We build small assemblies by hand and want to move the work into an enclosed automated assembly workcell. One operator loads it from the front, and it is sold to order for several similar lines.

1. Work: two loose pieces are set together by hand, pressed home, checked by image and sorted. The finished part is 24 mm in diameter and 40 mm tall; heights vary by 0.2 mm.
2. Output: 450 parts an hour with one operator.
3. Pressing: 200 N in all. If several parts share a stroke, their shares may differ by 30 N at most.
4. Handling: 2 kg payload. Loss of power or air must not drop a part.
5. Leave room for two more operations later.
6. Loading at 1.0 to 1.25 m height, through at least 500 x 500 mm clear. At least 30 waiting parts, up to 60 N, stay within reach.
7. Good parts leave at the rear on a surface 1,000 ±20 mm above the floor, with 120 mm of it open for picking. Failed parts are kept apart and emptied while the cell runs.
8. Guarding to ISO 13857 and ISO 13855.
9. Space with doors shut: 2.4 m wide, 2.8 m deep, 2.3 m high, everything included. Mass up to 1,200 kg; it is rolled into place.
10. Supplies: 400 V three-phase with neutral, 10 A, 2 kW; air at 6 bar on a G1/4 thread, with a lockable shutoff. Dry indoor hall, IP20.
11. Volume: 12 a year. Build cost: EUR 80,000 at most.
12. The maker is a special-machine builder with machining, grinding, welding and fitting shops. Outside suppliers cover castings, mouldings, sheet work, extrusions, coatings, gears, electronics and standard automation parts.

## Design

450 parts an hour is 8 s a part. The operator's hands are in the machine for part of that, so I carry parts in pairs: 16 s for loading two, pressing, checking and unloading.

**Getting pairs past four jobs**

A straight pallet line with eight places at 150 mm pitch is 1.2 m long plus a return track, with a stop and a locator at each place. A turning dial needs one drive. I take a 700 mm dial with eight twin nests on a 290 mm radius: loading in front, press at the rear, camera one step on, unloading at the front left. Six stops would leave exactly the two spare places asked for. Eight leave three outside the unloader's path, and a shorter step.

The dial, nests and parts have about 2.6 kg m² of inertia. A 45 degree step in 0.64 s peaks near 10.5 rad/s², so it needs 27 N m. A bought cam indexer with a 0.37 kW brake motor gives 110 N m and locks the dial mechanically at each stop, which a plain servo table would have to do by holding torque.

The press bears 215 mm outside the indexer's flange. On a 300 mm wide strip of 20 mm aluminium, 245 N gives 245 x 215³ / (3 x 70,000 x 200,000) = 0.06 mm. At 10 mm thick it would be eight times that, so 20 mm stays.

The cost aim settles the press: an air cylinder, not a servo press. A 20 mm bore at 0.5 MPa gives 157 N, too little; 25 mm gives 245 N. Each punch hangs from a 120 N/mm rubber cushion, so 0.2 mm between two parts sets their shares 120 x 0.2 = 24 N apart. The punches meet finished parts after 62 of the 75 mm stroke.

**From dial to belt**

The picks lie up to 528 mm from the belt's centre. A SCARA arm could span that, but its elbow would sweep a wide circle past the camera and window. Three straight axes keep to a box: 640 along the front, 300 in depth, 200 in height.

The traverse has two size 15 rails and a 20 x 20 ball screw, which turns at 1,500 rpm for 500 mm/s; lead 10 would need 3,000 rpm on a span of about 800 mm. Its 1.27 N m servo gives 1.27 x 2π / 0.02 x 0.9 = 360 N. The moving parts, with screw and rotor reduced to the slide, count as 28 kg, so the axis stops in 39 ms and just under 10 mm. The limit switches answer 15 mm before the buffers. Putting all 17 kg of slide and payload 450 mm out gives 75 N m, or about 450 N a runner block on rails 84 mm apart. Size 15 blocks carry several kilonewtons.

Reach and lift share one slimmer section, carriage, end blocks and bearings. With leads of 10 and 5 mm, their 0.64 N m servos give 360 and 720 N; the lift holds about 40 N. It has a spring brake, and the gripper a closing spring. Two 120 degree vees hold 2 x 160 x 0.15 / sin 60 = 55 N against the 20 N payload.

All this stands on a welded 80 x 140 x 4 steel column. At 360 N sideways its top bends 360 x 550³ / (3 x 210,000 x 1.87 million) = 0.05 mm, little beside the 2 mm that the open fingers leave each side. Leads rise inside the column and run through two energy chains of 28 mm radius. That is tight, so they must be rated for bends of four diameters: 24 mm for the thickest.

**What carries the stations**

The deck is 20 mm steel plate, ground to 19.5, about 350 kg. A 40 mm plate would take the cell past 1,200 kg. The floor plate is 20 mm aluminium at 142 kg; in steel it would add 270 kg and use up the whole allowance. Between them stands a frame of 60 x 60 x 3 tube, whose pads are faced after welding. Column and press foot each sit on two dowels, reamed together with the deck; the indexer has a round pin and a diamond pin.

**Where hands can go**

An interlocked sliding window would cost a second or two on each pair. I use a light curtain. From curtain to standstill takes 69 ms for the handler and 79 ms for the dial. ISO 13855 then asks 138 and 158 mm; they stand 195 and 210 mm behind it. A partition behind the window would let the handler work during loading, but the dial would have to pass through it. I leave it out, and accept that a hand in the window stops everything.

The clear side doors have guard locks. The base doors have none, so that the reject bin can be emptied during work. Rejects therefore fall through a 36 mm bore, 546 mm long. The part's diagonal is 46.6 mm, so it can't turn over inside. The dial motor's neck passes the deck in a slot with 4 mm of room, and a covered well beside it lets the motor out downward. At the rear, a clear tunnel over the belt keeps its mouth 860 mm from the dial, where 850 is asked.

**Making twelve a year**

Twelve cells pay for no moulds or castings. Guard posts and rails are sawn slotted profile, and the panels 2 mm aluminium, laser cut and folded, with 0.5 mm of room beside each screwed flange. Nests, carriages and end blocks are milled, rollers and sleeves turned. The axis channels need extrusion dies; sharing one section between reach and lift saves a die. Complete bought axes are the first thing to compare if cost runs over. Screws, rails, servos, indexer, gripper, cylinder, camera and controls are bought.

The waiting parts stand in a 41-hole tray on a hand-swung arm. With 60 N of parts and some 40 N of its own weight 270 mm out, the shoulder sees 27 N m: 1,350 N on each bronze bush, or 14 MPa, where wrapped bronze takes about 40 in slow turning.

Assembly runs upward: floor plate with feet, casters and wired control panel; stand and deck; indexer, its motor and the dial; the axes, built on the bench; conveyor and press; then guard, doors and tray. For a new belt, the conveyor's left side bar comes off.

**Check against the brief**

- Work: pressing and sorting have their place, and the 24.2 mm pockets take the part. The image check isn't shown: both parts fill 81 x 81 mm, 93 mm below the 6 mm lens, and the camera's sensor must be chosen to cover that.
- Output: to be tested. Two handler trips take 8.2 s and a dial step 0.64 s; with 4 s for loading that is 13 s a pair, about 550 an hour.
- Pressing: the force is met by calculation, with 245 N. The 24 N between shares assumes equally stiff cushions, so it is to be tested. Only 6 N is left, which 0.05 mm between punches or nests, or 5% between cushions, uses up: cushions must be paired by stiffness, and punch and nest heights matched first.
- Handling: to be tested. With air on, grip, drives and traverse rails suffice for 2 kg by calculation. The single rail blocks of reach and lift, and the grip on the spring alone, are still to be proven: the blocks' moments against their maker's ratings, and the spring at 20 x sin 60 / (2 x 0.15) = 58 N a jaw or more.
- Two more operations: met, three places.
- Loading: met for height, opening and store. Nest rims at 1,120 mm, 565 x 605 mm clear, 41 parts, 60 N. Reach isn't shown: as drawn, the tray's middle is 615 mm left of the window's, to be tried with a short operator.
- Outfeed: met. Belt at 996 mm, 143 mm open. Rejects are separate and emptied during work.
- Guarding: to be tested. The distances at the curtain, chute and outlet hold by calculation; stopping times must be measured. Five cable grommets in the deck and the one on top of the column have 44 mm bores, over the 40 mm limit for a short reach. The gap left beside the leads must be checked, and filled where needed.
- Space: met. At most 2.14 m wide and 2.45 m deep with the tray swung out, 2.06 m high.
- Mass: 930 to 1,000 kg estimated, to be weighed. Five of the six 250 kg casters could carry it if they share evenly; the highest wheel load on an uneven floor must still be worked out.
- Supplies: G1/4 with a lockable venting valve, met. Motors and the 24 V supply are rated 1.47 kW together; the draw with losses is to be tested. IP20 is to be tested.
- Cost: not costed. Supplier prices and shop hours must be added up against EUR 80,000 before release. The air press, stock profiles, folded sheet and shared axis parts serve it.

One weak spot remains: with feet only at the corners, the middle legs stand on unsupported plate. Deck and beams under some 600 kg sag 5 x 5,900 x 1,450³ / (384 x 3.4 x 10¹¹) = 0.7 mm. Indexer, press and column are dowelled, so after levelling only the handler's taught points can follow. This stays open: the floor plate needs a foot near each middle leg.

design.py (build123d, millimetres) builds the pieces and their assembly, and ends with product, the parts list, where each made piece names the folder of its shop programs. Part 1 of 6:

FILE: design.py
"""Enclosed assembly workcell: profile guard, cam-indexed dial, press, camera, three-axis handler and outfeed belt.

x runs to the right along the front, y to the rear, z up; the origin lies on the floor under the front left corner.
On a wall, u runs to the right as seen from outside and v inward.
"""

import functools
import math
from collections import defaultdict
from contextlib import contextmanager
from typing import NamedTuple

from build123d import *


X, Y, Z = Vector(1, 0, 0), Vector(0, 1, 0), Vector(0, 0, 1)


class Field(NamedTuple):
    """A rectangle on a wall."""
    u0: float
    u1: float
    z0: float
    z1: float

    @property
    def w(self):
        return self.u1 - self.u0

    @property
    def h(self):
        return self.z1 - self.z0

    def centre(self, v=0):
        return Vector((self.u0 + self.u1) / 2, v, (self.z0 + self.z1) / 2)

    def inset(self, by):
        return Field(self.u0 + by, self.u1 - by, self.z0 + by, self.z1 - by)


class Section(NamedTuple):
    """What one size of linear module has in common; heights count from the underside of its channel."""
    width: float
    top: float          # underside of the cover
    axis: float         # height of the ball screw
    screw: float
    nut: tuple          # body, flange, across the flats, bolt circle, screw size
    rails: tuple
    blocks: tuple       # runner blocks along the carriage
    block: tuple        # length, width, top face, hole pitch along and across, screw size
    carriage: tuple     # length, width, height of its back
    wing: tuple         # inner edge, top face, hole pitch along and across, screw size
    feet: float         # screws under the end blocks, from the middle
    mount: float        # mounting threads, from the middle
    rib: tuple          # flanks of the rib that the rails bear against
    switch: float       # height of the limit switches and their magnet


class Module(NamedTuple):
    section: Section
    stroke: float
    lead: float
    drawn: float        # where the carriage stands in its stroke
    mounts: tuple       # mounting threads along the channel

    @property
    def dowels(self):
        """Places of the two dowels under the channel, beside its outer mounting threads."""
        return [(self.mounts[0] + DOWEL_OFF, self.section.mount), (self.mounts[-1] - DOWEL_OFF, -self.section.mount)]

    @property
    def switches(self):
        """Middles of the limit switches; each answers OVERRUN before the carriage meets a buffer."""
        first, inward = IDLE_T + BUFFER_H + MAGNET_AT, OVERRUN - SWITCH_SPAN / 2
        return first + inward, first + self.stroke - inward

    @property
    def length(self):
        return IDLE_T + FIXED_T + NUT_FLANGE + 2 * BUFFER_H + self.section.carriage[0] + self.stroke

    @property
    def carriage_at(self):
        return IDLE_T + BUFFER_H + self.section.carriage[0] / 2 + self.drawn


class Device(NamedTuple):
    """A device on a top-hat rail."""
    w: float
    h: float
    depth: float
    poles: int
    u: float
    row: int = 0


# ---------------------------------------------------------------- sizes
# Screws: ISO metric coarse threads, ISO 273 clearance holes, ISO 4762 heads
PITCH = {3: 0.5, 4: 0.7, 5: 0.8, 6: 1, 8: 1.25, 10: 1.5, 12: 1.75, 16: 2}
CLEAR = {3: 3.4, 4: 4.5, 5: 5.5, 6: 6.6, 8: 9, 10: 11}
COUNTERBORE = {4: 8, 5: 9.5, 6: 11, 8: 14}
CAP_HEAD = {3: 5.5, 4: 7, 5: 8.5, 6: 10, 8: 13, 10: 16}
HEX_KEY = {3: 2.5, 4: 3, 5: 4, 6: 5, 8: 6, 10: 8}
NUT = {4: (7, 3.2), 5: (8, 4.7), 6: (10, 5.2), 16: (24, 14.8)}
HEAD_ROOM = 6.5                 # sinks an M6 head
SINK = 2.24                     # ISO 10642 head, in diameters
LEAD_IN, TIGHT = 0.5, 0.02      # a bearing's seat is TIGHT smaller, its journal half that larger
CAP, BUTTON, SUNK, GRUB = "ISO4762", "ISO7380", "ISO10642", "ISO4026"
# These sizes clamp less than their diameter, too little stretch to keep a preload, and are bought with a nylon locking patch
PATCHED = {CAP: [(3, 6), (5, 10), (5, 16), (6, 16), (8, 20), (8, 25)], BUTTON: [(4, 6), (4, 8), (4, 10), (5, 8), (6, 10), (6, 12)]}
DIAL_PIN, STATION_PIN, HANDLER_PIN, DOWEL_OFF = (6, 24), (8, 28), (5, 14), 16       # ISO 2338 m6 dowels in H7 holes
DIAL_DIAMOND, STATION_DIAMOND = (8, 14), (10, 24)       # shank and length of the diamond pins; the p6 shank is TIGHT larger than its H7 hole
DIAMOND_LAND, DIAMOND_WAIST, DIAMOND_PLAY = 1, 0.7, 0.02       # a diamond pin's head: its lands, its waist in diameters, and what it is under size

# Body
WIDTH, DEPTH, HEIGHT = 1750, 1500, 2000
FLOOR_Z, FLOOR_T = 155, 20
BASE_Z = FLOOR_Z + FLOOR_T
POST, POST_R = 80, 40
RAIL_H, RAIL_D, BAR = 80, 40, 30
WAIST_Z, DECK_Z, TOP_Z = 800, 880, HEIGHT - RAIL_H
SLOT_W, SLOT_LIP, CORE = 8.2, 3, 6.8        # slot 8 profiles, cores for M8
SLOT_V = RAIL_D / 2
SLOT = {BAR: (8.2, 5, 9), RAIL_D: (11, 7, 12.8)}    # half width of the chamber, depth of its wall, depth of its floor
POST_CORES = [(POST - SLOT_V, SLOT_V), (SLOT_V, POST - SLOT_V)]
BRACKET, BRACKET_T, BRACKET_W = 38, 5, 28
WINDOW_W, SILL_Z, LINTEL_Z = 637, 1050, 1655
FRONT_MULLIONS = (590, 590 + BAR + WINDOW_W)
REAR_MULLIONS = (528, 528 + BAR + WINDOW_W)
LOW_FRONT_MULLIONS, LOW_REAR_MULLION = (897, 1484), WIDTH / 2
ROOF_BARS = (507, DEPTH - 507)
FOOT_AT, FOOT_D = 55, 100
CASTERS = [(x, y) for x in (150, 765, WIDTH - 150) for y in (140, DEPTH - 140)]
CASTER_HOLES, WHEEL_D, WHEEL_W, WHEEL_DROP, TRAIL = (76, 46), 75, 45, 76, 22

# Panels and doors
SKIN, HEAVY_SHEET, TAPPED_SHEET, FLANGE, PANEL_V, PANEL_GAP, DOOR_GAP = 2, 3, 4, 25, 5, 1, 3
PANEL_FIT = 0.5     # room beside each screwed flange for folding and coat; the flange springs that far as it is tightened
LEFT_PANEL = Field(POST, FRONT_MULLIONS[0] - BAR / 2, DECK_Z, TOP_Z)
RIGHT_PANEL = Field(FRONT_MULLIONS[1] + BAR / 2, WIDTH - POST, DECK_Z, TOP_Z)
WINDOW = Field(FRONT_MULLIONS[0] + BAR / 2, FRONT_MULLIONS[1] - BAR / 2, SILL_Z, LINTEL_Z)
HEADER_PANEL = WINDOW._replace(z0=LINTEL_Z + BAR, z1=TOP_Z)
SILL_PANEL = WINDOW._replace(z0=DECK_Z, z1=SILL_Z - BAR)
CABINET_PANEL = Field(LOW_FRONT_MULLIONS[0] + BAR / 2, LOW_FRONT_MULLIONS[1] - BAR / 2, BASE_Z, WAIST_Z)
FAN_PANEL = Field(LOW_FRONT_MULLIONS[1] + BAR / 2, WIDTH - POST, BASE_Z, WAIST_Z)
REAR_PANEL = Field(POST, REAR_MULLIONS[0] - BAR / 2, DECK_Z, TOP_Z)
OUTLET_PANEL = Field(REAR_MULLIONS[1] + BAR / 2, WIDTH - POST, DECK_Z, TOP_Z)
SUPPLY_PANEL = Field(POST, LOW_REAR_MULLION - BAR / 2, BASE_Z, WAIST_Z)
VENT_PANEL = Field(LOW_REAR_MULLION + BAR / 2, WIDTH - POST, BASE_Z, WAIST_Z)
CLEAR_DOOR = Field(POST, (DEPTH - RAIL_D) / 2, DECK_Z, TOP_Z).inset(DOOR_GAP)
SIDE_DOOR = Field(POST, (DEPTH - RAIL_D) / 2, BASE_Z, WAIST_Z).inset(DOOR_GAP)
FRONT_DOOR = Field(POST, LOW_FRONT_MULLIONS[0] - BAR / 2, BASE_Z, WAIST_Z).inset(DOOR_GAP)
STILE, PANE_T, PANE_GRIP, GROOVE_D, GASKET_NIP = 30, 5, 7.5, SLOT[BAR][2], 0.4      # a pane has 1.5 of room at each edge
HINGE_U, HINGE_T, HINGE_H = POST + DOOR_GAP / 2, 6, 48
HINGE_HOLES = (-SLOT_V - DOOR_GAP / 2, (STILE + DOOR_GAP) / 2)
CLEAR_HINGES, SHEET_HINGES = (-405, 0, 405), (-203, 203)
HANDLE_PITCH, HANDLE_D, HANDLE_OUT = 150, 12, 42
SIDE_HANDLE, FRONT_HANDLE = (DEPTH / 2 - 42, SIDE_DOOR.centre().Z), (838, 505)
LOCK_Z, STRIKE_PITCH, STRIKE_T, LOCK = 1153, 48, 6, (156, 55, 104)
HATCH, HATCH_PULL = Field(113, 407, 239, 524), Field(202, 307, 265, 316)
CABINET_DOOR, CABINET_PULL, CAM_LOCK = Field(950, 1444, 202, 780), Field(1153, 1226, 278, 379), (982, 488)
SEAM, BUTT_L, BUTT_W, BUTT_R = 2, 60, 16, 2
OUTLET, FLAP = Field(WIDTH - 417, WIDTH - 94, 902, 1303), Field(WIDTH - 414, WIDTH - 103, 1085, 1300)
FLAP_HINGES = (WIDTH - 198, WIDTH - 140)
FLAP_SWITCH, FLAP_SWITCH_Z, FLAP_SWITCH_PITCH = (26, 36, 13), FLAP.z0 + 25, 22
FLAP_CATCH_Z, FLAP_STRIKE_PITCH = FLAP.z0 + 80, 46
# A clear tunnel keeps the slot over the belt 860 from the dial and the handler (ISO 13857: 850); a clear filler shuts the gap beside it
TUNNEL_Y, TUNNEL_Z, TUNNEL_T, TUNNEL_SCREWS = (DEPTH - 3, 1650), (970, FLAP.z0 - 2), 3, [(1530, 984), (1620, 984)]
LIMITER_D, LIMITER_PLAY = {4: 6, 6: 9}, 0.2     # steel sleeves in tunnel, filler and finger guard take the screws' preload off the plastic
LIMITER_COLLAR_D, LIMITER_COLLAR_T = 13, 1          # the finger guard's have a collar
FILLER, FILLER_SCREWS = Field(WIDTH - 457, WIDTH - 345, 890, TUNNEL_Z[1]), [(WIDTH - 445, z) for z in (910, 985, 1060)]
PANE_CLIPS = ((1105, 872, 640), (1030, 693))        # on the rear window's sill and lintel

# Controls
SCREEN, SCREEN_GLASS, SCREEN_OUT, GLASS_ROOM = Field(180, 452, 1366, 1611), Field(212, 426, 1420, 1579), 30, 1.5
GLASS_T, TAPE_T, TAPE_W = 2, 0.5, 6     # foam tape under each display's glass takes up the 0.2 that its housing grows more
MONITOR_TRIM, MONITOR, MONITOR_GLASS = Field(1318, 1634, 1384, 1612), Field(1337, 1615, 1403, 1606), Field(1346, 1606, 1413, 1577)
SCREEN_FLAP = Field(260, 380, 1360, 1384)
SELECTORS = [(281, 1300), (351, 1300)]
BUTTONS = [(u, z) for z in (1305, 1257, 1206) for u in (1431, 1501)]
BUTTON_D, BUTTON_HOLE = 22, 22.5            # IEC 60947-5-1
GLAND_D, GLAND_HOLE = 20, 20.5              # EN 62444
PORT_D, PORT_PITCH, PORT_DEPTH = 13.16, 1.337, 11       # G1/4, ISO 228
INLET_H, AIR_BORE, SHUTOFF_L = 14, 8, 46    # the air inlet, and the lockable hand valve on it
SERVICE_PLATE, FAN = Field(1398, 1544, 929, 1120), Field(1534, 1634, 467, 572)
ISOLATOR, MAINS_GLAND, AIR_INLET, REAR_STOP = Field(215, 285, 615, 685), (250, 330), (700, 330), (WIDTH - 470, 1140)
BEACON, ROOF_GLAND = (1105, 1335), (1065, 1345)
CURTAIN_L, CURTAIN_V, CURTAIN_T, LINER_W = 600, 30, 32, 115
APRON_Y, APRON_CORNER, APRON_PILLARS, PILLAR_D = 235, (130, 165), [(905, 122), (985, 122)], 16
PART_SENSOR_Y, SENSOR_TILT, AMPLIFIER, LOAD_LAMP = 195, 32, (1008, 190), (1065, 190)

# Stand and deck
TUBE, TUBE_WALL, PAD, PAD_T, SOLE_T, SOLE_PITCH = 60, 3, 80, 13.5, 10, 90       # pads of 15, faced after welding
LEGS_X, LEGS_Y = (150, 765, WIDTH - 150), (150, DEPTH - 150)
DECK_T = 19.5       # 20 plate, ground on both faces
STAND_Z = DECK_Z - DECK_T - PAD_T
DECK_PADS = [(x, y) for x in LEGS_X for y in LEGS_Y] + [(LEGS_X[1], DEPTH / 2)]
GROMMET_D, GROMMET_WALL, GROMMET_BARB = 50, 3, 0.8
GROMMETS = {"left": (490, 260), "front": (1330, 230), "rear": (870, 1230), "lock left": (215, 750), "lock right": (1520, 750)}
BIN, BIN_AT = (200, 300, 220), (300, 290)
BIN_GUIDE, BIN_GUIDE_PITCH, BIN_GUIDE_Y, BIN_ROOM = (160, 28, 40), 120, 17, 2
MOTOR_WELL, WELL_COVER, WELL_SCREWS = (1175, 1305, 644, 856), (140, 248), [(1248, 633), (1248, 867)]     # the dial's gearmotor slides off its shaft and goes down through it

# Dial
DIAL, DIAL_D, DIAL_T, DIAL_Z = (925, 590), 700, 20, 1025
STATIONS, NEST_R, NEST_PITCH = 8, 290, 80
NEST, NEST_SCREWS, NEST_DOWELS = (140, 56, 15), [(0, -17), (0, 17)], [(-63, -20), (63, 20)]
PART_D, PART_H, GRIPPED = 24, 40, 14        # the work when it is pressed home, and how much of it the fingers take
SLEEVE_D, SLEEVE_H, SPIGOT, POCKET_D = 45, 60, (20, 4), 22
POCKET_Z, INSPECT, UNLOAD = DIAL_Z + DIAL_T + NEST[2] + SLEEVE_H - POCKET_D, 135, 225
HUB_PILOT, HUB_CIRCLE, DOWEL = 70, 110, DIAL_PIN[0]
CAM_OFFSET, CAM_Z, CAM_SHAFT, INDEXER_SIDE, WORM_W = 110, 65, 25, 160, 90
WORM_OFFSET, WORM_SLIDE, NECK_D, NECK_ROOM = 50, WORM_W + 5, 80, 4      # the gearmotor's neck hangs in a close slot off the well, which keeps hands from the dial
INDEXER_FEET = [(x, y) for x in (-100, 100) for y in (-124, 194)]
INDEXER_DOWELS = [(0, y) for _, y in INDEXER_FEET[:2]]
WORM_BOLTS = [(y, z) for y in (-30, 30) for z in (-42, 42)]
FLAG_X, FLAG_R, FLAG_T, SWITCH_L = -150, 35, 12, 39

# Stations
PRESS_STROKE, PRESS_TIP_Z, PUNCH_L, TOOL_T, CYLINDER_H = 75, 1200, 30, 12, 157
CUSHION_D, CUSHION_H, PUNCH_THREAD, CYLINDER_PORTS = 25, 20, 9, (20, 92, 126)       # ports from the top: down, up, rod lock
PRESS_TOP = PRESS_TIP_Z + PUNCH_L + CUSHION_H + TOOL_T + CYLINDER_H
PRESS_REACH, PLATE_T = 130, 15
CYLINDER_BOLTS, TOOL_BOLTS, PRESS_FOOT_BOLTS = (36, 30), 36, (90, 110)
RELIEF, FLAT_DEPTH, FLAT_Z = {8: (6, 2.5), 12: (9.4, 3.5)}, 1.5, (10, 24)       # threaded ends and spanner flats of rods
ROD_D, ROD_H, ROD_THREAD, BELT_ROD = 20, 365, 12, (368, 995)
CAMERA_REACH, CAMERA_Z, BELT_EYE_Z = 165, 1275, 1018
GUARD_AT, GUARD_ANGLE, GUARD_PANE, GUARD_FOOT_T, GUARD_FOOT_Y = (1345, 553), -50, (120, 290, 10), 5, 28
AIR_AT, VALVE_Z, REGULATOR_Z = (712, 1250), 1030, 1060

# Conveyor
BELT_X, BELT_TOP, BELT_W, BELT_T, ROLLER_D = 220, 996, 196, 2, 50
SIDE_Y, SIDE_Z, SIDE_T, BED_W = (400, 1855), (940, 1000), 20, 200
DRIVE_Y, TAIL_Y = 445, 1815
ROLLER_Z = BELT_TOP - BELT_T - ROLLER_D / 2
BED_SCREWS, CONVEYOR_LEGS, UNDERGUARD = (560, 1130, 1700), (640, 1250), (1330, 1790)
JOURNAL, AXLE_D, GEARHEAD_W, GEARHEAD_BOLTS = 12, 16, 65, (70, 40)

# Reject chute: its round bore passes the work upright and keeps an arm from the handler (ISO 13857: 40 at most); its mouth is level with the belt
CHUTE, CHUTE_D, CHUTE_WALL, CHUTE_Z, CHUTE_PITCH = (260, 300), 40, 2, (450, BELT_TOP), 70

# Handler
CHANNEL_FLOOR, CHANNEL_WALL, COVER_T = 10, 5, 2
RIB_H, FLOOR_RELIEF = 2, (2, 0.5)       # the floor is extruded RIB_H thicker, with a relief at each wall, and milled down beside the rib
IDLE_T, FIXED_T, NUT_FLANGE, BUFFER_D, BUFFER_H = 14, 24, 10, 12, 15
LIMIT_SWITCH, LIMIT_PITCH, SWITCH_SPAN, OVERRUN = (48, 13, 6), 36, 16, 15
MAGNET, MAGNET_AT = (8, 3), 12      # in the carriage's side
END_COVER_SCREWS, COVER_GROOVE, GREASE_PLUG, GREASE_AT = [(y, z) for y in (-54, 54) for z in (30, 55)], (6, 0.6), 14, (53, -13)
JUNCTION, JUNCTION_Z = (26, 14, 14), 19
IDLE_BEARING, IDLE_SEAT, IDLE_FLOAT = (10, 26, 8), 5, 1.5      # the float takes the screw's length tolerance and its growth
GUIDE, GUIDE_PITCH = 15, 60                     # size 15 profile rail
FIXED_BEARING, BEARING_PROUD, BEARING_NIP, HOUSING_L, HOUSING_BOLTS = (12, 32, 15.9), 3, 0.3, 55, (40, 28)
SERVO, SERVO_PILOT, SERVO_CIRCLE, SERVO_SHAFT = 60, 50, 70, 14      # 60 mm servo flange
WIDE = Section(135, 63, 36, 20, (36, 58, 44, 47, 6), (-42, 42), (-33, 33), (61, 34, 38, 26, 26, 4), (130, 122, 60), (48, 70, 66, 109, 6), 45, 56, (-34.5, 34.5), 54)
SLIM = Section(65, 79, 56, 16, (28, 48, 40, 38, 5), (0,), (0,), (74, 47, 34, 30, 38, 5), (80, 52, 76), (17, 85, 60, 43, 5), 20, 19, (-10.5, -7.5), 46)
# The strokes run from buffer to buffer; the cycle stays 20 or more from each
TRAVERSE = Module(WIDE, 640, 20, 210, (200, 300, 520, 750))
REACH = Module(SLIM, 300, 10, 280, (270, 390))
LIFT = Module(SLIM, 200, 5, 180, (180, 230))
TRAVERSE_AT = Vector(125, 720, 1436)
REACH_Y, REACH_Z, LIFT_Z = 225, 1555, 1350
SADDLE_REACH, SADDLE_T, CHEEK_T, CHEEK_L, ANGLE_T, ANGLE_BACK = 73, 15, 10, 180, 10, 38
COLUMN, COLUMN_X, COLUMN_WALL, COLUMN_BOLTS = (80, 140), 505, 4, (120, 160)
RISER_D, RISER_Y, RISER_TOP_Y = 64, 30, 41       # the cables' way up the column
BEAM, BEAM_X, FACE_T, CAP_T = 80, (300, 900), 10, 10
RAM_T, RAM_DROP, GRIPPER, JAW_STROKE, JAW_GAP = 12, 335, (60, 40, 72), 5, 26
CHAIN_W, REACH_CHAIN_W, CHAIN_H, CHAIN_R, CHAIN_PITCH, TONGUE, BRACKET_RISE = 64, 50, 24, 28, 20, 20, 7
CHAIN_Y, CHAIN_END, TRAVERSE_RUNS, REACH_RUNS, REACH_CHAIN = 862, 115, (250, 165), (40, 175), (25, 10)

# Tray arm
SHOULDER, UPPER_LINK, UPPER_ANGLE, FORE_LINK, FORE_ANGLE = (205, -36), 180, -79, 90, -40
LINK_Z, LINK_H, LINK_W, ARM_PLATE, ARM_SCREWS = 827, 26, 30, (64, 66, 10), 46
PIVOT, BUSH, PIVOT_PLAY = (12, 45), (14, 8, 20, 1), 0.2      # dowel pin; seat, length, flange and its thickness of a wrapped bush to ISO 3547
FORK_H, FORK_NOSE, FORK_DEPTH, FORK_L, POST_BLOCK = 46, 14, 22, 34, 20
TRAY, TRAY_Z, TRAY_GRID, TRAY_PITCH, TRAY_HOLE, TRAY_BOLTS = (300, 500, 4), 1014, (5, 9), 50, 25, (200, 300)
CARRIER, SPACER_L, HUB, TRAY_POST_D, TRAY_POST_Z = (226, 430, 5), 20, (40, 64), 16, 801

# Control panel
CABINET, CABINET_Y, CABINET_FLANGE, CABINET_LIP = Field(909, WIDTH - POST - 1, BASE_Z, 778), (37, 215), 27, 25      # the closed room behind the locked door
BACKPLATE, BACKPLATE_Y, BACKPLATE_T, BACKPLATE_D = CABINET._replace(u0=CABINET.u0 + SKIN, u1=CABINET.u1 - SKIN), 330, TAPPED_SHEET, 40
BACKPLATE_BOLTS, SIDE_BOLTS, BOLT_V, CABINET_FEET, FOOT_V = (-260, 0, 260), (-220, 0, 220), 25, (70, 195), 16
DIN_ROWS, DIN_L, DRIVE_ROW = (705, 235), (540, 270), 455
DRIVE_U = {"filter": 1000, "traverse": 1062, "reach": 1122, "lift": 1182, "dial": 1255, "belt": 1338, "computer": 1415}
DRIVE_H, DRIVE_D, LUG_PITCH, SOCKETS, SOCKET_D = 160, 130, 180, (50, 0, -50), 5
RAIL_DEVICES = {"breaker": Device(54, 86, 72, 3, 1000), "control breaker": Device(18, 86, 72, 1, 1042), "contactor": Device(45, 80, 88, 3, 1087),
                "second contactor": Device(45, 80, 88, 3, 1147), "supply": Device(60, 124, 118, 4, 1205), "safety": Device(45, 100, 116, 3, 1267),
                "plc": Device(150, 100, 78, 10, 1365), "switch": Device(30, 100, 82, 2, 1457), "terminals": Device(220, 56, 48, 14, 1320, 1)}
DUCT_W, DUCT_D, DUCT_SLOT, DUCT_PITCH, DUCT_U, DUCT_Z, UPRIGHT_U, UPRIGHT_L = 40, 100, 10, 15, (960, 1500), (605, 305), 935, 225
ENTRY, ENTRY_Y, ENTRY_U = (90, 40), 277, 940        # cable entries in the left side and the roof
SPINE_X, TRAY_ROWS, CABLE_TRAY, CABLE_TRAY_L = 850, (260, 790, 1240), (80, 40, 1.5), (600, 340)      # on the floor plate
EARTH_STUD, CORNER_STUD, SHEET_STUD, STUD_H = (1530, 200), (130, 60), (130, 30), 16      # on the floor plate; from a sheet's corner
DECK_STUD, POST_STUD_Z = (1680, 200), 260
BOARD_TERMINALS = {"supply": (29.5, 6.5), "release": (29.5, -6.5), "brake": (-29.5, 0)}
BOARD, BOARD_AT, BOARD_HOLES, STANDOFF_L = (72, 50, 1.6), (1100, 230), (62, 40), 10

# Materials and finishes
EXTRUDED, MACHINED, SHEET_ALUMINIUM = "aluminium 6063-T6", "aluminium 6061-T6", "aluminium 5052-H32"
STEEL, GALVANISED, TURNED, STAINLESS = "mild steel S235", "galvanised steel DX51D", "steel C45", "stainless steel 304"
ANODISED, PANEL_GREY, ROOF_GREY, DARK, LIGHT = "aluminium", "#b4b4b9 paint", "#6e6e76 paint", "#46484c paint", "#cfcfd4 paint"
GREY_ANODISED, BLACK, ZINC, BLACKENED = "#7d8083 anodised aluminium", "black plastic", "zinc steel", "blackened steel"


# ---------------------------------------------------------------- features
PIECES, HOLES, _open = {}, {}, []
FOOTED = (Align.CENTER, Align.CENTER, Align.MIN)


def frame(at=(0, 0, 0), z=Z, x=None):
    """The place whose origin is at, and whose axes point along z and x."""
    return Location(Plane(origin=at, z_dir=z, x_dir=x or (Y if abs(Vector(z).X) > 0.9 else X)))


def point(place, at):
    return (place * Pos(*Vector(at))).position


def direction(place, way):
    return point(place, way) - place.position


def grid(along, across):
    """The four corners of a centred hole pattern."""
    return [(a * along / 2, b * across / 2) for a in (-1, 1) for b in (-1, 1)]


def circle(d, count, start=0):
    return [(d / 2 * math.cos(a), d / 2 * math.sin(a)) for k in range(count) for a in [math.radians(start + 360 * k / count)]]


def both(size):
    return -size / 2, size / 2


def listed(name, make, **facts):
    """Builds a piece, and enters it in the parts list with its table of holes and threads."""
    _open.append([])
    part = make()
    part.label, HOLES[name] = name, _open.pop()
    threads = [{"male": h["kind"] == "stud", "d": h["d"], "pitch": h["pitch"], "from": h["at"], "to": h["at"] + h["way"] * h["depth"]} for h in HOLES[name] if h["kind"] in ("tap", "stud")]
    PIECES[name] = facts | ({"threads": threads} if threads else {})
    return part


def piece(**facts):
    def decorate(make):
        folder = make.__name__.removeprefix("make_")
        own = {} if "bought" in facts else {"folder": folder}
        return functools.cache(functools.wraps(make)(lambda: listed(folder.replace("_", " ").capitalize(), make, **own, **facts)))
    return decorate


def made(material, finish):
    return piece(material=material, finish=finish)


def bought(what, finish, grams, **more):
    return piece(bought=what, finish=finish, grams=grams, **more)


def block(x, y, z, mode=Mode.ADD):
    """A box between the limits x, y and z."""
    with Locations((min(x), min(y), min(z))):
        Box(abs(x[1] - x[0]), abs(y[1] - y[0]), abs(z[1] - z[0]), align=Align.MIN, mode=mode)


def rounds(d, spots, way, length, mode=Mode.ADD, to=None):
    """Cylinders, or cones that end at the diameter to, from each spot along way."""
    with Locations(*[frame(at, way) for at in spots]):
        if to is None:
            Cylinder(d / 2, length, align=FOOTED, mode=mode)
        else:
            Cone(d / 2, to / 2, length, align=FOOTED, mode=mode)


def moved(spots, by):
    return [Vector(at) + by for at in spots]


def note(kind, d, spots, way, depth, **more):
    _open[-1] += [{"kind": kind, "d": d, "at": Vector(at), "way": way, "depth": depth, **more} for at in spots]


def drill_point(d, spots, way, depth):
    rounds(d, moved(spots, way * depth), way, 0.3 * d, Mode.SUBTRACT, to=0)


def drilled(d, spots, way, depth, **more):
    """Plain through holes."""
    rounds(d, spots, way, depth, Mode.SUBTRACT)
    note("drill", d, spots, way, depth, through=True, **more)


def clearance(m, spots, way, depth, tag="fix", counterbore=0, sunk=False):
    """Through holes for screws of size m; tag names the set."""
    drilled(CLEAR[m], spots, way, depth, m=m, tag=tag, counterbore=counterbore, sunk=sunk)
    if counterbore:
        rounds(COUNTERBORE[m], spots, way, counterbore, Mode.SUBTRACT)
    if sunk:
        rounds(SINK * m, spots, way, (SINK - 1) * m / 2, Mode.SUBTRACT, to=m)


def tapped(m, spots, way, depth, through=False, pitch=None, cored=False):
    """Threads at their major diameter; a blind one is drilled two pitches deeper, unless it is cut in a profile's core."""
    pitch = pitch or PITCH[m]
    rounds(m, spots, way, depth, Mode.SUBTRACT)
    if not through and not cored:
        rounds(m - pitch, spots, way, depth + 2 * pitch, Mode.SUBTRACT)
        drill_point(m - pitch, spots, way, depth + 2 * pitch)
    note("tap", m, spots, way, depth, through=through, pitch=pitch)


def bored(d, spots, way, depth, through=False, fit=True):
    """Flat-bottomed or through bores; one that fits is H7 and has a lead-in."""
    rounds(d, spots, way, depth, Mode.SUBTRACT)
    if fit:
        rounds(d + 2 * LEAD_IN, spots, way, LEAD_IN, Mode.SUBTRACT, to=d)
    note("bore", d, spots, way, depth, through=through, fit=fit)


def dowel_holes(pin, spots, way, depth=None):
    """Reamed holes for a pin: through the depth, or blind and a little deeper than half the pin."""
    d, blind = pin[0], pin[1] / 2 + 1
    rounds(d, spots, way, depth or blind, Mode.SUBTRACT)
    rounds(d + 2 * LEAD_IN, spots, way, LEAD_IN, Mode.SUBTRACT, to=d)
    if not depth:
        rounds(d - 0.2, spots, way, blind + 0.5, Mode.SUBTRACT)
        drill_point(d - 0.2, spots, way, blind + 0.5)
    note("bore" if depth else "blind", d, spots, way, depth or blind, through=bool(depth), fit=True)


def studs(m, spots, way, length, pitch=None, tag="stud"):
    rounds(m, spots, way, length)
    note("stud", m, spots, way, length, pitch=pitch or PITCH[m], m=m, tag=tag)


def rounded(w, h, r, at=(0, 0)):
    with BuildSketch() as outline:
        with Locations(at):
            RectangleRounded(w, h, r)
    return outline.sketch


def polygon(corners, r=0):
    with BuildSketch() as outline:
        Polygon(*corners, align=None)
        if r:
            fillet(outline.vertices(), r)
    return outline.sketch


def hexagon(flats):
    with BuildSketch() as outline:
        RegularPolygon(flats / 2, 6, major_radius=False)
    return outline.sketch


def turned(corners):
    """Revolves the (radius, height) corners about z."""
    revolve(Plane.XZ * polygon(corners), Axis.Z)


def on_wall(w, h, v, r=1, at=(0, 0), mode=Mode.ADD):
    """A rounded rectangle that faces the outside of a wall, between the depths v."""
    extrude(Plane.XZ.offset(-v[0]) * rounded(w, h, r, at), amount=v[1] - v[0], dir=Y, mode=mode)


def channel_section(w, depth, t):
    """A sheet folded to a U, open toward +y, with an inside radius of its thickness."""
    with BuildSketch() as section:
        with Locations((0, depth)):
            RectangleRounded(w, 2 * depth, 2 * t)
            RectangleRounded(w - 2 * t, 2 * (depth - t), t, mode=Mode.SUBTRACT)
            Rectangle(w, depth, align=(Align.CENTER, Align.MIN), mode=Mode.SUBTRACT)
    return section.sketch


def angle_section(a, b, t):
    """A sheet folded to an L with legs along +x and +y."""
    with BuildSketch() as section:
        with Locations((a, b)):
            RectangleRounded(2 * a, 2 * b, 2 * t)
            RectangleRounded(2 * (a - t), 2 * (b - t), t, mode=Mode.SUBTRACT)
        Rectangle(a, b, align=Align.MIN, mode=Mode.INTERSECT)
    return section.sketch


def pan(w, h, depth=FLANGE, t=SKIN):
    """A sheet in the XZ plane with four flanges toward +y and open corners."""
    extrude(channel_section(w, depth, t), amount=h / 2 - 2 * t, both=True)
    extrude(Plane.ZY * channel_section(h, depth, t), amount=w / 2 - 2 * t, both=True)


# ---------------------------------------------------------------- standard parts
@functools.cache
def make_screw(standard, m, length):
    def make():
        r, end = m / 2, min(0.12 * m, 0.6)
        shank = [(0, -length), (r - end, -length), (r, end - length)]
        head, top = {CAP: ([(r, 0), (CAP_HEAD[m] / 2, 0), (CAP_HEAD[m] / 2, m), (0, m)], m),
                     BUTTON: ([(r, 0), (0.9 * m, 0), (0.88 * m, 0.14 * m), (0.68 * m, 0.4 * m), (0.42 * m, 0.55 * m), (0, 0.55 * m)], 0.55 * m),
                     SUNK: ([(r, -(SINK - 1) * r), (SINK * r, 0), (0, 0)], 0),
                     GRUB: ([(r, 0), (0, 0)], 0)}[standard]
        with BuildPart() as screw:
            turned(shank + head)
            extrude(Plane.XY.offset(top) * hexagon(HEX_KEY[m] if standard == CAP else 0.6 * m), amount=-0.45 * m, mode=Mode.SUBTRACT)
        return screw.part
    kind = {CAP: "Cap screw", BUTTON: "Button screw", SUNK: "Countersunk screw", GRUB: "Set screw"}[standard]
    lock = " with nylon locking patch to DIN 267-28" * ((m, length) in PATCHED.get(standard, ()))
    return listed(f"{kind} M{m}x{length}", make, bought=f"{standard} M{m}x{length}{lock}", **({"finish": ZINC} if standard == BUTTON else {}))


def hex_nut(m, flats, height):
    with BuildPart() as nut:
        extrude(hexagon(flats), amount=height)
        rounds(m, [(0, 0, 0)], Z, height, Mode.SUBTRACT)
    return nut.part


@functools.cache
def make_nut(m):
    return listed(f"Nut M{m}", lambda: hex_nut(m, *NUT[m]), bought=f"ISO4032 M{m}")


def ring(bore, outside, width):
    with BuildPart() as part:
        rounds(outside, [(0, 0, 0)], Z, width)
        rounds(bore, [(0, 0, 0)], Z, width, Mode.SUBTRACT)
    return part.part


def threaded_ring(m, pitch, flats, height):
    with BuildPart() as nut:
        extrude(hexagon(flats), amount=height)
        tapped(m, [(0, 0, 0)], Z, height, through=True, pitch=pitch)
    return nut.part


@bought("toothed hammer-head T-nut M6 for slot 8, with a leaf spring that keeps it in place", ZINC, 4, material="steel")
def make_t_nut():
    with BuildPart() as nut:
        turned([(0, -1.5), (3.9, -1.5), (3.9, -SLOT_LIP), (8, -SLOT_LIP), (8, -4.9), (5.4, -7.5), (0, -7.5)])
        block(both(16), both(7.8), (-8, 0), Mode.INTERSECT)
        tapped(6, [(0, 0, -1.5)], -Z, 6, through=True)
    return nut.part


@bought("ring nut M22 x 1.5", BLACK, 4, material="PA6")
def make_ring_nut():
    return threaded_ring(BUTTON_D, 1.5, 27, 6)


@bought("lock nut M20 x 1.5, nickel-plated brass", "chrome", 6, material="brass")
def make_gland_nut():
    return threaded_ring(GLAND_D, 1.5, 24, 3.5)


@bought("self-locking bearing nut GUK M12 x 1", ZINC, 10, material="steel")
def make_lock_nut():
    with BuildPart() as nut:
        turned([(0, 0), (9, 0), (10.5, 1.5), (10.5, 5.2), (9, 7.6), (0, 7.6)])
        with PolarLocations(10.5, 3):
            Box(3, 3, 16, mode=Mode.SUBTRACT)
        tapped(12, [(0, 0, 0)], Z, 7.6, through=True, pitch=1)
    return nut.part


@piece(bought="ISO4035 M8x1")
def make_switch_nut():
    return hex_nut(8, 13, 4)


def dowel(d, length):
    with BuildPart() as pin:
        rounds(d, [(0, 0, 0)], Z, length)
        chamfer(pin.edges().filter_by(GeomType.CIRCLE), d / 10)
    return pin.part


def dowel_pin(sizes):
    return piece(bought=f"ISO2338 {sizes[0]}x{sizes[1]}")


@dowel_pin(DIAL_PIN)
def make_dowel():
    return dowel(*DIAL_PIN)


@dowel_pin(STATION_PIN)
def make_station_dowel():
    return dowel(*STATION_PIN)


@dowel_pin(HANDLER_PIN)
def make_handler_dowel():
    return dowel(*HANDLER_PIN)


def diamond_pin(d, shank, length):
    """The head, for a hole of d, is relieved to two lands: it bears along x, and gives along y. The piece that it locates keeps the larger shank in its blind hole."""
    r, foot, head, end, neck = d / 2, (shank + TIGHT) / 2, (d - DIAMOND_PLAY) / 2, d / 20, length / 2 - LEAD_IN
    with BuildPart() as pin:
        turned([(0, 0), (foot - end, 0), (foot, end), (foot, neck), (head, neck), (head, length - 2 * end), (head - 2 * end, length), (0, length)])
        for side in (-1, 1):
            flank = [(-r, DIAMOND_LAND / 2), (0, DIAMOND_WAIST * r), (r, DIAMOND_LAND / 2), (r, d), (-r, d)]
            extrude(Plane.XY.offset(neck) * polygon([(side * x, side * y) for x, y in flank]), amount=length, dir=Z, mode=Mode.SUBTRACT)
    return pin.part


@bought("hardened and ground diamond locating pin, head 6, shank 8 p6, 14 long", "steel", 3.5, material="steel")
def make_dial_diamond_pin():
    return diamond_pin(DIAL_PIN[0], *DIAL_DIAMOND)


@bought("hardened and ground diamond locating pin, head 8, shank 10 p6, 24 long", "steel", 10, material="steel")
def make_station_diamond_pin():
    return diamond_pin(STATION_PIN[0], *STATION_DIAMOND)


@piece(bought="BEARING 6000")
def make_idle_bearing_inner():
    return ring(IDLE_BEARING[0], 15.1, IDLE_BEARING[2])


@piece(bought="BEARING 6000")
def make_idle_bearing_outer():
    return ring(15.2, *IDLE_BEARING[1:])


@piece(bought="BEARING 6001")
def make_roller_bearing_inner():
    return ring(JOURNAL, 17.1, 8)


@piece(bought="BEARING 6001")
def make_roller_bearing_outer():
    return ring(17.2, 28, 8)


# ---------------------------------------------------------------- base
FRONT, RIGHT, REAR, LEFT = Location(), Pos(WIDTH, 0) * Rot(0, 0, 90), Pos(WIDTH, DEPTH) * Rot(0, 0, 180), Pos(0, DEPTH) * Rot(0, 0, 270)
WALLS = (FRONT, RIGHT, REAR, LEFT)
CORNER_STUDS = [point(wall, CORNER_STUD) for wall in WALLS]
LOW_MULLIONS = [point(wall, (u, SLOT_V)) for wall, u in [*((FRONT, u) for u in LOW_FRONT_MULLIONS), (REAR, LOW_REAR_MULLION), (LEFT, DEPTH / 2), (RIGHT, DEPTH / 2)]]
BIN_GUIDES = [Pos(*BIN_AT, BASE_Z) * Rot(0, 0, angle) * Pos(along, 4 - half - BIN_ROOM)
              for angle, along, half in ((180, 0, BIN[1] / 2), (90, 50, BIN[0] / 2), (270, -50, BIN[0] / 2))]      # back stop, right and left
CABLE_TRAYS = [[Pos(x, y, BASE_Z) for x, y in ((490, TRAY_ROWS[1]), (1210, TRAY_ROWS[1]), (1210, TRAY_ROWS[2]))],
               [Pos(620, TRAY_ROWS[0], BASE_Z), *(Pos(SPINE_X, y, BASE_Z) * Rot(0, 0, 90) for y in (530, 1015))]]


def tray_screws(length):
    return [(side * (length / 2 - 30), side * CABLE_TRAY[0] / 4, 0) for side in (-1, 1)]


@made(MACHINED, ANODISED)
def make_floor_plate():
    with BuildPart() as plate:
        extrude(rounded(WIDTH, DEPTH, POST_R, (WIDTH / 2, DEPTH / 2)), amount=FLOOR_T)
        tapped(16, [point(wall, (FOOT_AT, FOOT_AT)) for wall in WALLS], Z, FLOOR_T, through=True)
        clearance(8, [point(wall, core) for wall in WALLS for core in POST_CORES], Z, FLOOR_T, "posts")
        clearance(8, LOW_MULLIONS, Z, FLOOR_T, "mullions")
        tapped(8, [(x + a, y + b) for x, y in CASTERS for a, b in grid(*CASTER_HOLES)], Z, FLOOR_T, through=True)
        tapped(10, [(x, y + b) for x in LEGS_X for y in LEGS_Y for b in both(SOLE_PITCH)], Z, FLOOR_T, through=True)
        tapped(6, [(BACKPLATE.centre().X + u, BACKPLATE_Y + BOLT_V) for u in BACKPLATE_BOLTS] + [EARTH_STUD, *CORNER_STUDS]
               + [(x, y) for x in (CABINET.u0 + FOOT_V, CABINET.u1 - FOOT_V) for y in CABINET_FEET]
               + [point(place, (x, -BIN_GUIDE_Y, -BASE_Z)) for place in BIN_GUIDES for x in both(BIN_GUIDE_PITCH)]
               + [point(place * Pos(0, 0, -BASE_Z), at) for places, length in zip(CABLE_TRAYS, CABLE_TRAY_L) for place in places for at in tray_screws(length)], Z, FLOOR_T, through=True)
    return plate.part


@bought("levelling foot M16, pad 100", "stainless steel", 650, material="stainless steel")
def make_foot():
    with BuildPart() as foot:
        turned([(0, 0), (FOOT_D / 2, 0), (FOOT_D / 2, 7), (FOOT_D / 2 - 6, 12), (17, 26), (13, 34), (0, 34)])
        extrude(Plane.XY.offset(34) * hexagon(22), amount=14)
        studs(16, [(0, 0, 48)], Z, 150)
    return foot.part


CASTER = "swivel caster 75, polyurethane wheel, 250 kg"


@bought(CASTER, ZINC, 250, material="steel")
def make_caster_plate():
    with BuildPart() as plate:
        extrude(rounded(96, 66, 8), amount=-4)
        turned([(0, -4), (29, -4), (29, -9), (10, -9), (10, -13), (16, -13), (16, -17), (0, -17)])
        clearance(8, [(a, b, -4) for a, b in grid(*CASTER_HOLES)], Z, 4)
    return plate.part


@bought(CASTER, ZINC, 350, material="steel")
def make_caster_fork():
    with BuildPart() as fork:
        turned([(10.05, -9.05), (29, -9.05), (29, -18), (16.05, -18), (16.05, -12.95), (10.05, -12.95)])
        cheek = polygon([(-26, -18), (26, -18), (12 - TRAIL, -WHEEL_DROP - 10), (-12 - TRAIL, -WHEEL_DROP - 10)])
        extrude(Plane.YZ * cheek, amount=WHEEL_W / 2 + 4, both=True)
        block(both(WHEEL_W + 1), (-80, 80), (-120, -22), Mode.SUBTRACT)
        rounds(12, [(-WHEEL_W / 2 - 7, -TRAIL, -WHEEL_DROP)], X, WHEEL_W + 14)
    return fork.part


@bought(CASTER, "#2f3a96 plastic", 300, material="TPU")
def make_caster_wheel():
    with BuildPart() as wheel:
        Cylinder(WHEEL_D / 2, WHEEL_W)
        fillet(wheel.edges().filter_by(GeomType.CIRCLE), 4)
        Cylinder(6.05, WHEEL_W, mode=Mode.SUBTRACT)
    return wheel.part


def box_tube(w, h, wall, length):
    extrude(rounded(w, h, 2 * wall), amount=length)
    extrude(rounded(w - 2 * wall, h - 2 * wall, wall), amount=length, mode=Mode.SUBTRACT)


def stand_beam(length):
    with BuildPart() as beam:
        box_tube(TUBE, TUBE, TUBE_WALL, length)
        drilled(5, [(0, -TUBE / 2, 40)], Y, TUBE_WALL)      # weld vent
    return beam.part


@made(STEEL, DARK)
def make_stand_leg():
    return stand_beam(STAND_Z - BASE_Z - SOLE_T)


@made(STEEL, DARK)
def make_short_beam():
    return stand_beam(LEGS_X[1] - LEGS_X[0] - TUBE)


@made(STEEL, DARK)
def make_long_beam():
    return stand_beam(LEGS_X[2] - LEGS_X[1] - TUBE)


@made(STEEL, DARK)
def make_cross_beam():
    return stand_beam(LEGS_Y[1] - LEGS_Y[0] - TUBE)


@made(STEEL, DARK)
def make_sole_plate():
    with BuildPart() as plate:
        extrude(rounded(PAD, SOLE_PITCH + 34, 6), amount=SOLE_T)
        clearance(10, [(0, y, SOLE_T) for y in both(SOLE_PITCH)], -Z, SOLE_T)
    return plate.part


@made(STEEL, DARK)
def make_deck_pad():
    with BuildPart() as pad:
        extrude(rounded(PAD, PAD, 6), amount=PAD_T)
        tapped(10, [(0, 0, PAD_T)], -Z, PAD_T, through=True)
    return pad.part


def station(angle):
    """A dial station on the deck: x along the rim, y outward."""
    return Pos(*DIAL, DECK_Z) * Rot(0, 0, angle - 90) * Pos(0, NEST_R)


COLUMN_Y = TRAVERSE_AT.Y + FACE_T + COLUMN[1] / 2
PRESS_AT = Vector(DIAL[0], DIAL[1] + NEST_R + PRESS_REACH)
CAMERA_ROD = point(station(INSPECT), (0, 0, -DECK_Z)) + Y * CAMERA_REACH
GUARD_PLACE = Pos(*GUARD_AT, DECK_Z) * Rot(0, 0, GUARD_ANGLE)
DWELL_SWITCH = Vector(DIAL[0] + FLAG_X, DIAL[1] + CAM_OFFSET - FLAG_R - 20)
COLUMN_DOWELS, PRESS_DOWELS = [(x, 0) for x in both(COLUMN_BOLTS[0])], [(x, 0) for x in both(PRESS_FOOT_BOLTS[0])]


@made(STEEL, DARK)
def make_deck():
    """The datum of all stations: their seats stay bare, and each stands on two pins."""
    edge, notch, (x0, x1, y0, y1) = RAIL_D + 1, POST + 2, MOTOR_WELL
    corner = [(edge, notch), (notch, notch), (notch, edge)]
    neck = Vector(DIAL) + (INDEXER_SIDE + WORM_W / 2, CAM_OFFSET + WORM_OFFSET)
    with BuildPart() as deck:
        extrude(polygon([point(wall, at) for wall in WALLS for at in corner]), amount=-DECK_T)
        extrude(rounded(x1 - x0, y1 - y0, 10, ((x0 + x1) / 2, (y0 + y1) / 2)), amount=-DECK_T, mode=Mode.SUBTRACT)
        with BuildSketch():
            with Locations(neck + X * WORM_SLIDE / 2):
                SlotCenterToCenter(WORM_SLIDE, NECK_D + 2 * NECK_ROOM)
        extrude(amount=-DECK_T, mode=Mode.SUBTRACT)
        rounds(CHUTE_D + 4, [CHUTE], -Z, DECK_T, Mode.SUBTRACT)
        rounds(RISER_D, [(COLUMN_X, COLUMN_Y + RISER_Y)], -Z, DECK_T, Mode.SUBTRACT)
        rounds(GROMMET_D, GROMMETS.values(), -Z, DECK_T, Mode.SUBTRACT)
        clearance(10, DECK_PADS, -Z, DECK_T, sunk=True)
        tapped(10, moved(INDEXER_FEET, Vector(DIAL)) + moved(grid(*COLUMN_BOLTS), Vector(COLUMN_X, COLUMN_Y)), -Z, DECK_T, through=True)
        tapped(ROD_THREAD, [CAMERA_ROD, BELT_ROD], -Z, DECK_T, through=True)
        tapped(8, moved(grid(*PRESS_FOOT_BOLTS), PRESS_AT) + APRON_PILLARS
               + [(BELT_X + x, y) for x in both(BED_W + SIDE_T) for y in CONVEYOR_LEGS], -Z, DECK_T, through=True)
        tapped(6, [(CHUTE[0] + x, CHUTE[1]) for x in both(CHUTE_PITCH)] + [(AIR_AT[0] + x, AIR_AT[1] - 25) for x in both(100)]
               + [point(GUARD_PLACE, (x, -GUARD_FOOT_Y, -DECK_Z)) for x in both(80)] + [DWELL_SWITCH + Vector(x, -22) for x in both(20)] + [DECK_STUD, *WELL_SCREWS], -Z, DECK_T, through=True)
        dowel_holes(STATION_PIN, moved(INDEXER_DOWELS[:1], Vector(DIAL)) + moved(COLUMN_DOWELS, Vector(COLUMN_X, COLUMN_Y)) + moved(PRESS_DOWELS, PRESS_AT), -Z)
        dowel_holes(STATION_DIAMOND, moved(INDEXER_DOWELS[1:], Vector(DIAL)), -Z)
    return deck.part

@made(STEEL, DARK)
def make_well_cover():
    with BuildPart() as cover:
        extrude(rounded(*WELL_COVER, 6), amount=HEAVY_SHEET)
        clearance(6, [(0, y, HEAVY_SHEET) for y in both(WELL_SCREWS[1][1] - WELL_SCREWS[0][1])], -Z, HEAVY_SHEET)
    return cover.part


def grommet(d, t):
    """Lines a hole in a plate: a flange above it, and a barb under it."""
    r = d / 2
    with BuildPart() as part:
        turned([(r - GROMMET_WALL, 3), (r + 3, 3), (r + 3, 0), (r, 0), (r, -t), (r + GROMMET_BARB, -t), (r - 1, -t - 4), (r - GROMMET_WALL, -t - 4)])
    return part.part


@bought("open cable grommet 50 for a 20 plate", "black rubber", 20, material="rubber NBR")
def make_grommet():
    return grommet(GROMMET_D, DECK_T)


@bought("open cable grommet 64 for a 20 plate", "black rubber", 25, material="rubber NBR")
def make_riser_grommet():
    return grommet(RISER_D, DECK_T)


@bought("open cable grommet 50 for a 10 plate", "black rubber", 12, material="rubber NBR")
def make_column_grommet():
    return grommet(GROMMET_D, CAP_T)


@made(STAINLESS, "stainless steel")
def make_chute_tube():
    return ring(CHUTE_D - 2 * CHUTE_WALL, CHUTE_D, CHUTE_Z[1] - CHUTE_Z[0])


@made(STAINLESS, "stainless steel")
def make_chute_flange():
    with BuildPart() as flange:
        rounds(CHUTE_PITCH + 24, [(0, 0, 0)], Z, HEAVY_SHEET)
        rounds(CHUTE_D + 0.4, [(0, 0, 0)], Z, HEAVY_SHEET, Mode.SUBTRACT)
        clearance(6, [(x, 0, HEAVY_SHEET) for x in both(CHUTE_PITCH)], -Z, HEAVY_SHEET)
    return flange.part


@bought("Euro container 300 x 200 x 220", "red plastic", 650, material="PP")
def make_reject_bin():
    w, length, h = BIN
    with BuildPart() as box:
        extrude(rounded(w - 8, length - 8, 10), amount=h)
        extrude(Plane.XY.offset(h) * rounded(w, length, 14), amount=-12)
        extrude(Plane.XY.offset(3) * rounded(w - 13, length - 13, 8), amount=h, mode=Mode.SUBTRACT)
    return box.part


@made(GALVANISED, ZINC)
def make_bin_guide():
    with BuildPart() as guide:
        foot_bracket(*BIN_GUIDE, SKIN, BIN_GUIDE_PITCH, BIN_GUIDE_Y)
    return guide.part


def cable_tray(length):
    """An open tray along x with a lane for power and one for signals."""
    w, h, t = CABLE_TRAY        # its tie slots aren't drawn
    with BuildPart() as tray:
        extrude(Plane.YZ * channel_section(w, h, t), amount=length / 2, both=True)
        block(both(length), both(t), (0, h))
        clearance(6, moved(tray_screws(length), Z * t), -Z, t)
    return tray.part


@bought("cable tray 80 x 40 x 600 with divider and ties", ZINC, 480, material="aluminium")
def make_long_cable_tray():
    return cable_tray(CABLE_TRAY_L[0])


@bought("cable tray 80 x 40 x 340 with divider and ties", ZINC, 270, material="aluminium")
def make_short_cable_tray():
    return cable_tray(CABLE_TRAY_L[1])


# ---------------------------------------------------------------- frame
def t_slots(size, mouths):
    """Cuts T-slots at the (x, y, angle) mouths; at angle 0 a slot opens toward +y."""
    half, wall, floor = SLOT[size]
    side = [(SLOT_W / 2, 1), (SLOT_W / 2, -SLOT_LIP), (half, -SLOT_LIP), (half, -wall), (half + wall - floor, -floor)]
    with Locations(*[Location((x, y), angle) for x, y, angle in mouths]):
        Polygon(*[(-x, y) for x, y in side], *side[::-1], align=None, mode=Mode.SUBTRACT)


def voids(d, spots):
    with Locations(*spots):
        Circle(d / 2, mode=Mode.SUBTRACT)


@functools.cache
def square_section(size):
    with BuildSketch() as section:
        RectangleRounded(size, size, 2)
        t_slots(size, [(0, size / 2, 0), (-size / 2, 0, 90), (0, -size / 2, 180), (size / 2, 0, 270)])
        voids(CORE, [(0, 0)])
        if size == RAIL_D:
            voids(4.2, grid(31, 31))
    return section.sketch


@functools.cache
def rail_section():
    hollow = [(17, 6), (12, 6), (5, 13)]
    with BuildSketch() as section:
        RectangleRounded(RAIL_D, RAIL_H, 2)
        t_slots(RAIL_D, [(0, RAIL_H / 2, 0), (0, -RAIL_H / 2, 180), *((x, y, 90 if x < 0 else 270) for x, y in grid(RAIL_D, RAIL_D))])
        voids(CORE, [(0, y) for y in both(RAIL_D)])
        voids(4.2, grid(31, 71))
        upper = hollow + [(-x, y) for x, y in hollow[::-1]]
        Polygon(*upper, *[(-x, -y) for x, y in upper], align=None, mode=Mode.SUBTRACT)
    return section.sketch


@functools.cache
def post_outline(inset=0):
    with BuildSketch() as outline:
        with Locations((inset, inset)):
            Rectangle(POST - inset, POST - inset, align=Align.MIN)
        fillet(outline.vertices().sort_by_distance((0, 0, 0))[0], POST_R - inset)
    return outline.sketch


def post_section():
    near, far = SLOT_V, POST - SLOT_V
    hollow = [(46, 0), (46, 8), (53, 15), (53, 25), (55, 27), (65, 27), (72, 34), (77, 34), (77, 46), (72, 46), (64.4, 53.6), (64.4, 64.4)]
    room = polygon([(0, 0), *hollow, *[(y, x) for x, y in hollow[-2::-1]]]) & post_outline(SLOT_LIP)
    with BuildSketch() as section:
        add(post_outline())
        add(room, mode=Mode.SUBTRACT)
        t_slots(RAIL_D, [(far, 0, 180), (0, far, 90), (POST, near, 270), (POST, far, 270), (near, POST, 0), (far, POST, 0)])
        voids(CORE, POST_CORES)
        voids(4.2, [(75.5, 4.5), (4.5, 75.5), (75.5, 75.5)])
    return section.sketch


@made(EXTRUDED, ANODISED)
def make_corner_post():
    with BuildPart() as post:
        extrude(post_section(), amount=HEIGHT - BASE_Z)
        tapped(8, POST_CORES, Z, 25, cored=True)
    return post.part


@bought("profile end cap 80 x 80 R40 with ribbed pins", "#3c3c42 plastic", 20, material="PA6")
def make_post_cap():
    with BuildPart() as cap:
        extrude(post_outline(), amount=3)
        rounds(CORE + 0.04, POST_CORES, -Z, 10)     # ribs 0.3 proud crush in the cores; drawn as plain pins
    return cap.part


def rail(length, above=(), below=()):
    """A 40 x 80 rail, drilled for the core screws of the mullions that stand on it or hang under it."""
    with BuildPart() as part:
        extrude(rail_section(), amount=length - 2 * POST)
        for spots, way, tag in ((above, Y, "above"), (below, -Y, "below")):
            if spots:
                clearance(8, [Vector(0, 0, u - POST) - way * RAIL_H / 2 for u in spots], way, RAIL_H, tag, counterbore=13)
    return part.part


@made(EXTRUDED, ANODISED)
def make_front_waist_rail():
    return rail(WIDTH, FRONT_MULLIONS, LOW_FRONT_MULLIONS)


@made(EXTRUDED, ANODISED)
def make_rear_waist_rail():
    return rail(WIDTH, REAR_MULLIONS, [LOW_REAR_MULLION])


@made(EXTRUDED, ANODISED)
def make_front_top_rail():
    return rail(WIDTH, below=FRONT_MULLIONS)


@made(EXTRUDED, ANODISED)
def make_rear_top_rail():
    return rail(WIDTH, below=REAR_MULLIONS)


@made(EXTRUDED, ANODISED)
def make_side_rail():
    return rail(DEPTH, [DEPTH / 2])


def bar(size, length, cross=()):
    """A square profile with its core tapped at both ends, drilled across for the screws of the window rails."""
    with BuildPart() as part:
        extrude(square_section(size), amount=length)
        tapped(8, [(0, 0, 0)], Z, 27, cored=True)
        tapped(8, [(0, 0, length)], -Z, 27, cored=True)
        if cross:
            clearance(8, [(-size / 2, 0, z) for z in cross], X, size, counterbore=9.2)
    return part.part


WINDOW_RAILS = (SILL_Z - BAR / 2, LINTEL_Z + BAR / 2)


@made(EXTRUDED, ANODISED)
def make_window_mullion():
    return bar(BAR, TOP_Z - DECK_Z, [z - DECK_Z for z in WINDOW_RAILS])


@made(EXTRUDED, ANODISED)
def make_window_rail():
    return bar(BAR, WINDOW_W)


@made(EXTRUDED, ANODISED)
def make_low_mullion():
    return bar(BAR, WAIST_Z - BASE_Z)


@made(EXTRUDED, ANODISED)
def make_door_mullion():
    return bar(RAIL_D, TOP_Z - DECK_Z)


@made(EXTRUDED, ANODISED)
def make_low_door_mullion():
    return bar(RAIL_D, WAIST_Z - BASE_Z)


@made(EXTRUDED, ANODISED)
def make_roof_bar():
    with BuildPart() as part:
        extrude(square_section(RAIL_D), amount=WIDTH - 2 * RAIL_D)
    return part.part


@bought("die-cast angle bracket 40 x 40 for slot 8", ANODISED, 40, material="aluminium")
def make_angle_bracket():
    t = BRACKET_T
    with BuildPart() as bracket:
        extrude(polygon([(0, 0), (BRACKET, 0), (BRACKET, t), (t, BRACKET), (0, BRACKET)]), amount=BRACKET_W / 2, both=True)
        block((t, BRACKET), (t, BRACKET), both(BRACKET_W - 6), Mode.SUBTRACT)
        clearance(6, [(SLOT_V, t, 0)], -Y, t, "x leg")
        clearance(6, [(t, SLOT_V, 0)], -X, t, "y leg")
    return bracket.part


@bought("flat joining plate 30 x 80 for slot 8", ZINC, 70, material="steel")
def make_joining_plate():
    with BuildPart() as plate:
        on_wall(30, 80, (0, 4), 4)
        for z, tag in zip(both(2 * SLOT_V + 10), ("low", "high")):
            clearance(6, [(0, 4, z)], -Y, 4, tag)
    return plate.part


# ---------------------------------------------------------------- panels
def panel(field):
    """A folded pan that fills the field, screwed through its upright flanges."""
    w = field.w - 2 * PANEL_FIT
    pan(w, field.h - 2 * PANEL_GAP)
    for side in (-1, 1):
        clearance(6, [(side * (w / 2 - SKIN), SLOT_V - PANEL_V, z) for z in both(round(0.6 * field.h))], X * side, SKIN)


def local(field, spots):
    """Places on a wall, from the middle of the field."""
    return [Vector(u, 0, z) - field.centre() for u, z in spots]


def opening(field, window, r=2):
    at = window.centre() - field.centre()
    on_wall(window.w, window.h, (0, SKIN), r, (at.X, at.Z), Mode.SUBTRACT)


def corners(field, edge):
    return [(field.centre().X + u, field.centre().Z + z) for u, z in grid(field.w - 2 * edge, field.h - 2 * edge)]


def cut_out(field, device, edge):
    """The opening for a device, and the holes for its four studs at edge from its rim."""
    opening(field, device.inset(edge + 6))
    drilled(CLEAR[4], local(field, corners(device, edge)), Y, SKIN)


def device_back(device, edge, depth, stud=10):
    """What a device puts through its cut-out."""
    on_wall(device.w - 2 * edge - 13, device.h - 2 * edge - 13, (0, depth), 3)
    studs(4, local(device, corners(device, edge)), Y, stud)


@made(SHEET_ALUMINIUM, PANEL_GREY)
def make_screen_panel():
    with BuildPart() as part:
        panel(LEFT_PANEL)
        cut_out(LEFT_PANEL, SCREEN, 12)
        drilled(BUTTON_HOLE, local(LEFT_PANEL, SELECTORS), Y, SKIN)
    return part.part


@made(SHEET_ALUMINIUM, PANEL_GREY)
def make_control_panel():
    with BuildPart() as part:
        panel(RIGHT_PANEL)
        cut_out(RIGHT_PANEL, MONITOR, 8)
        cut_out(RIGHT_PANEL, SERVICE_PLATE, 14)
        drilled(BUTTON_HOLE, local(RIGHT_PANEL, BUTTONS), Y, SKIN)
    return part.part


def plain_panel(field):
    with BuildPart() as part:
        panel(field)
    return part.part


@made(SHEET_ALUMINIUM, PANEL_GREY)
def make_header_panel():
    return plain_panel(HEADER_PANEL)


@made(SHEET_ALUMINIUM, PANEL_GREY)
def make_sill_panel():
    return plain_panel(SILL_PANEL)


@made(SHEET_ALUMINIUM, PANEL_GREY)
def make_rear_panel():
    return plain_panel(REAR_PANEL)


@made(SHEET_ALUMINIUM, PANEL_GREY)
def make_cabinet_panel():
    with BuildPart() as part:
        panel(CABINET_PANEL)
        opening(CABINET_PANEL, CABINET_DOOR.inset(-SEAM)._replace(u1=CABINET_DOOR.u1 + 2 * BUTT_R + 1))
    return part.part


@made(SHEET_ALUMINIUM, PANEL_GREY)
def make_fan_panel():
    with BuildPart() as part:
        panel(FAN_PANEL)
        cut_out(FAN_PANEL, FAN, 6)
    return part.part


FLAP_AXIS_Z = (FLAP.z1 + OUTLET.z1) / 2
FLAP_SENSOR_U, FLAP_MAGNET_U = OUTLET.u0 - FLAP_SWITCH[0] / 2, FLAP.u0 + FLAP_SWITCH[0] / 2


@made(SHEET_ALUMINIUM, PANEL_GREY)
def make_outlet_panel():
    with BuildPart() as part:
        panel(OUTLET_PANEL)
        opening(OUTLET_PANEL, OUTLET)
        drilled(CLEAR[6], local(OUTLET_PANEL, [(u, FLAP_AXIS_Z - HINGE_HOLES[0]) for u in FLAP_HINGES]), Y, SKIN)
        clearance(4, local(OUTLET_PANEL, [(FLAP_SENSOR_U, FLAP_SWITCH_Z + z) for z in both(FLAP_SWITCH_PITCH)]), Y, SKIN, "switch")
        clearance(4, local(OUTLET_PANEL, [(FLAP_SENSOR_U, FLAP_CATCH_Z + z) for z in both(FLAP_STRIKE_PITCH)]), Y, SKIN, "catch")
        drilled(CLEAR[4], local(OUTLET_PANEL, FILLER_SCREWS), Y, SKIN)
        drilled(BUTTON_HOLE, local(OUTLET_PANEL, [REAR_STOP]), Y, SKIN)
    return part.part
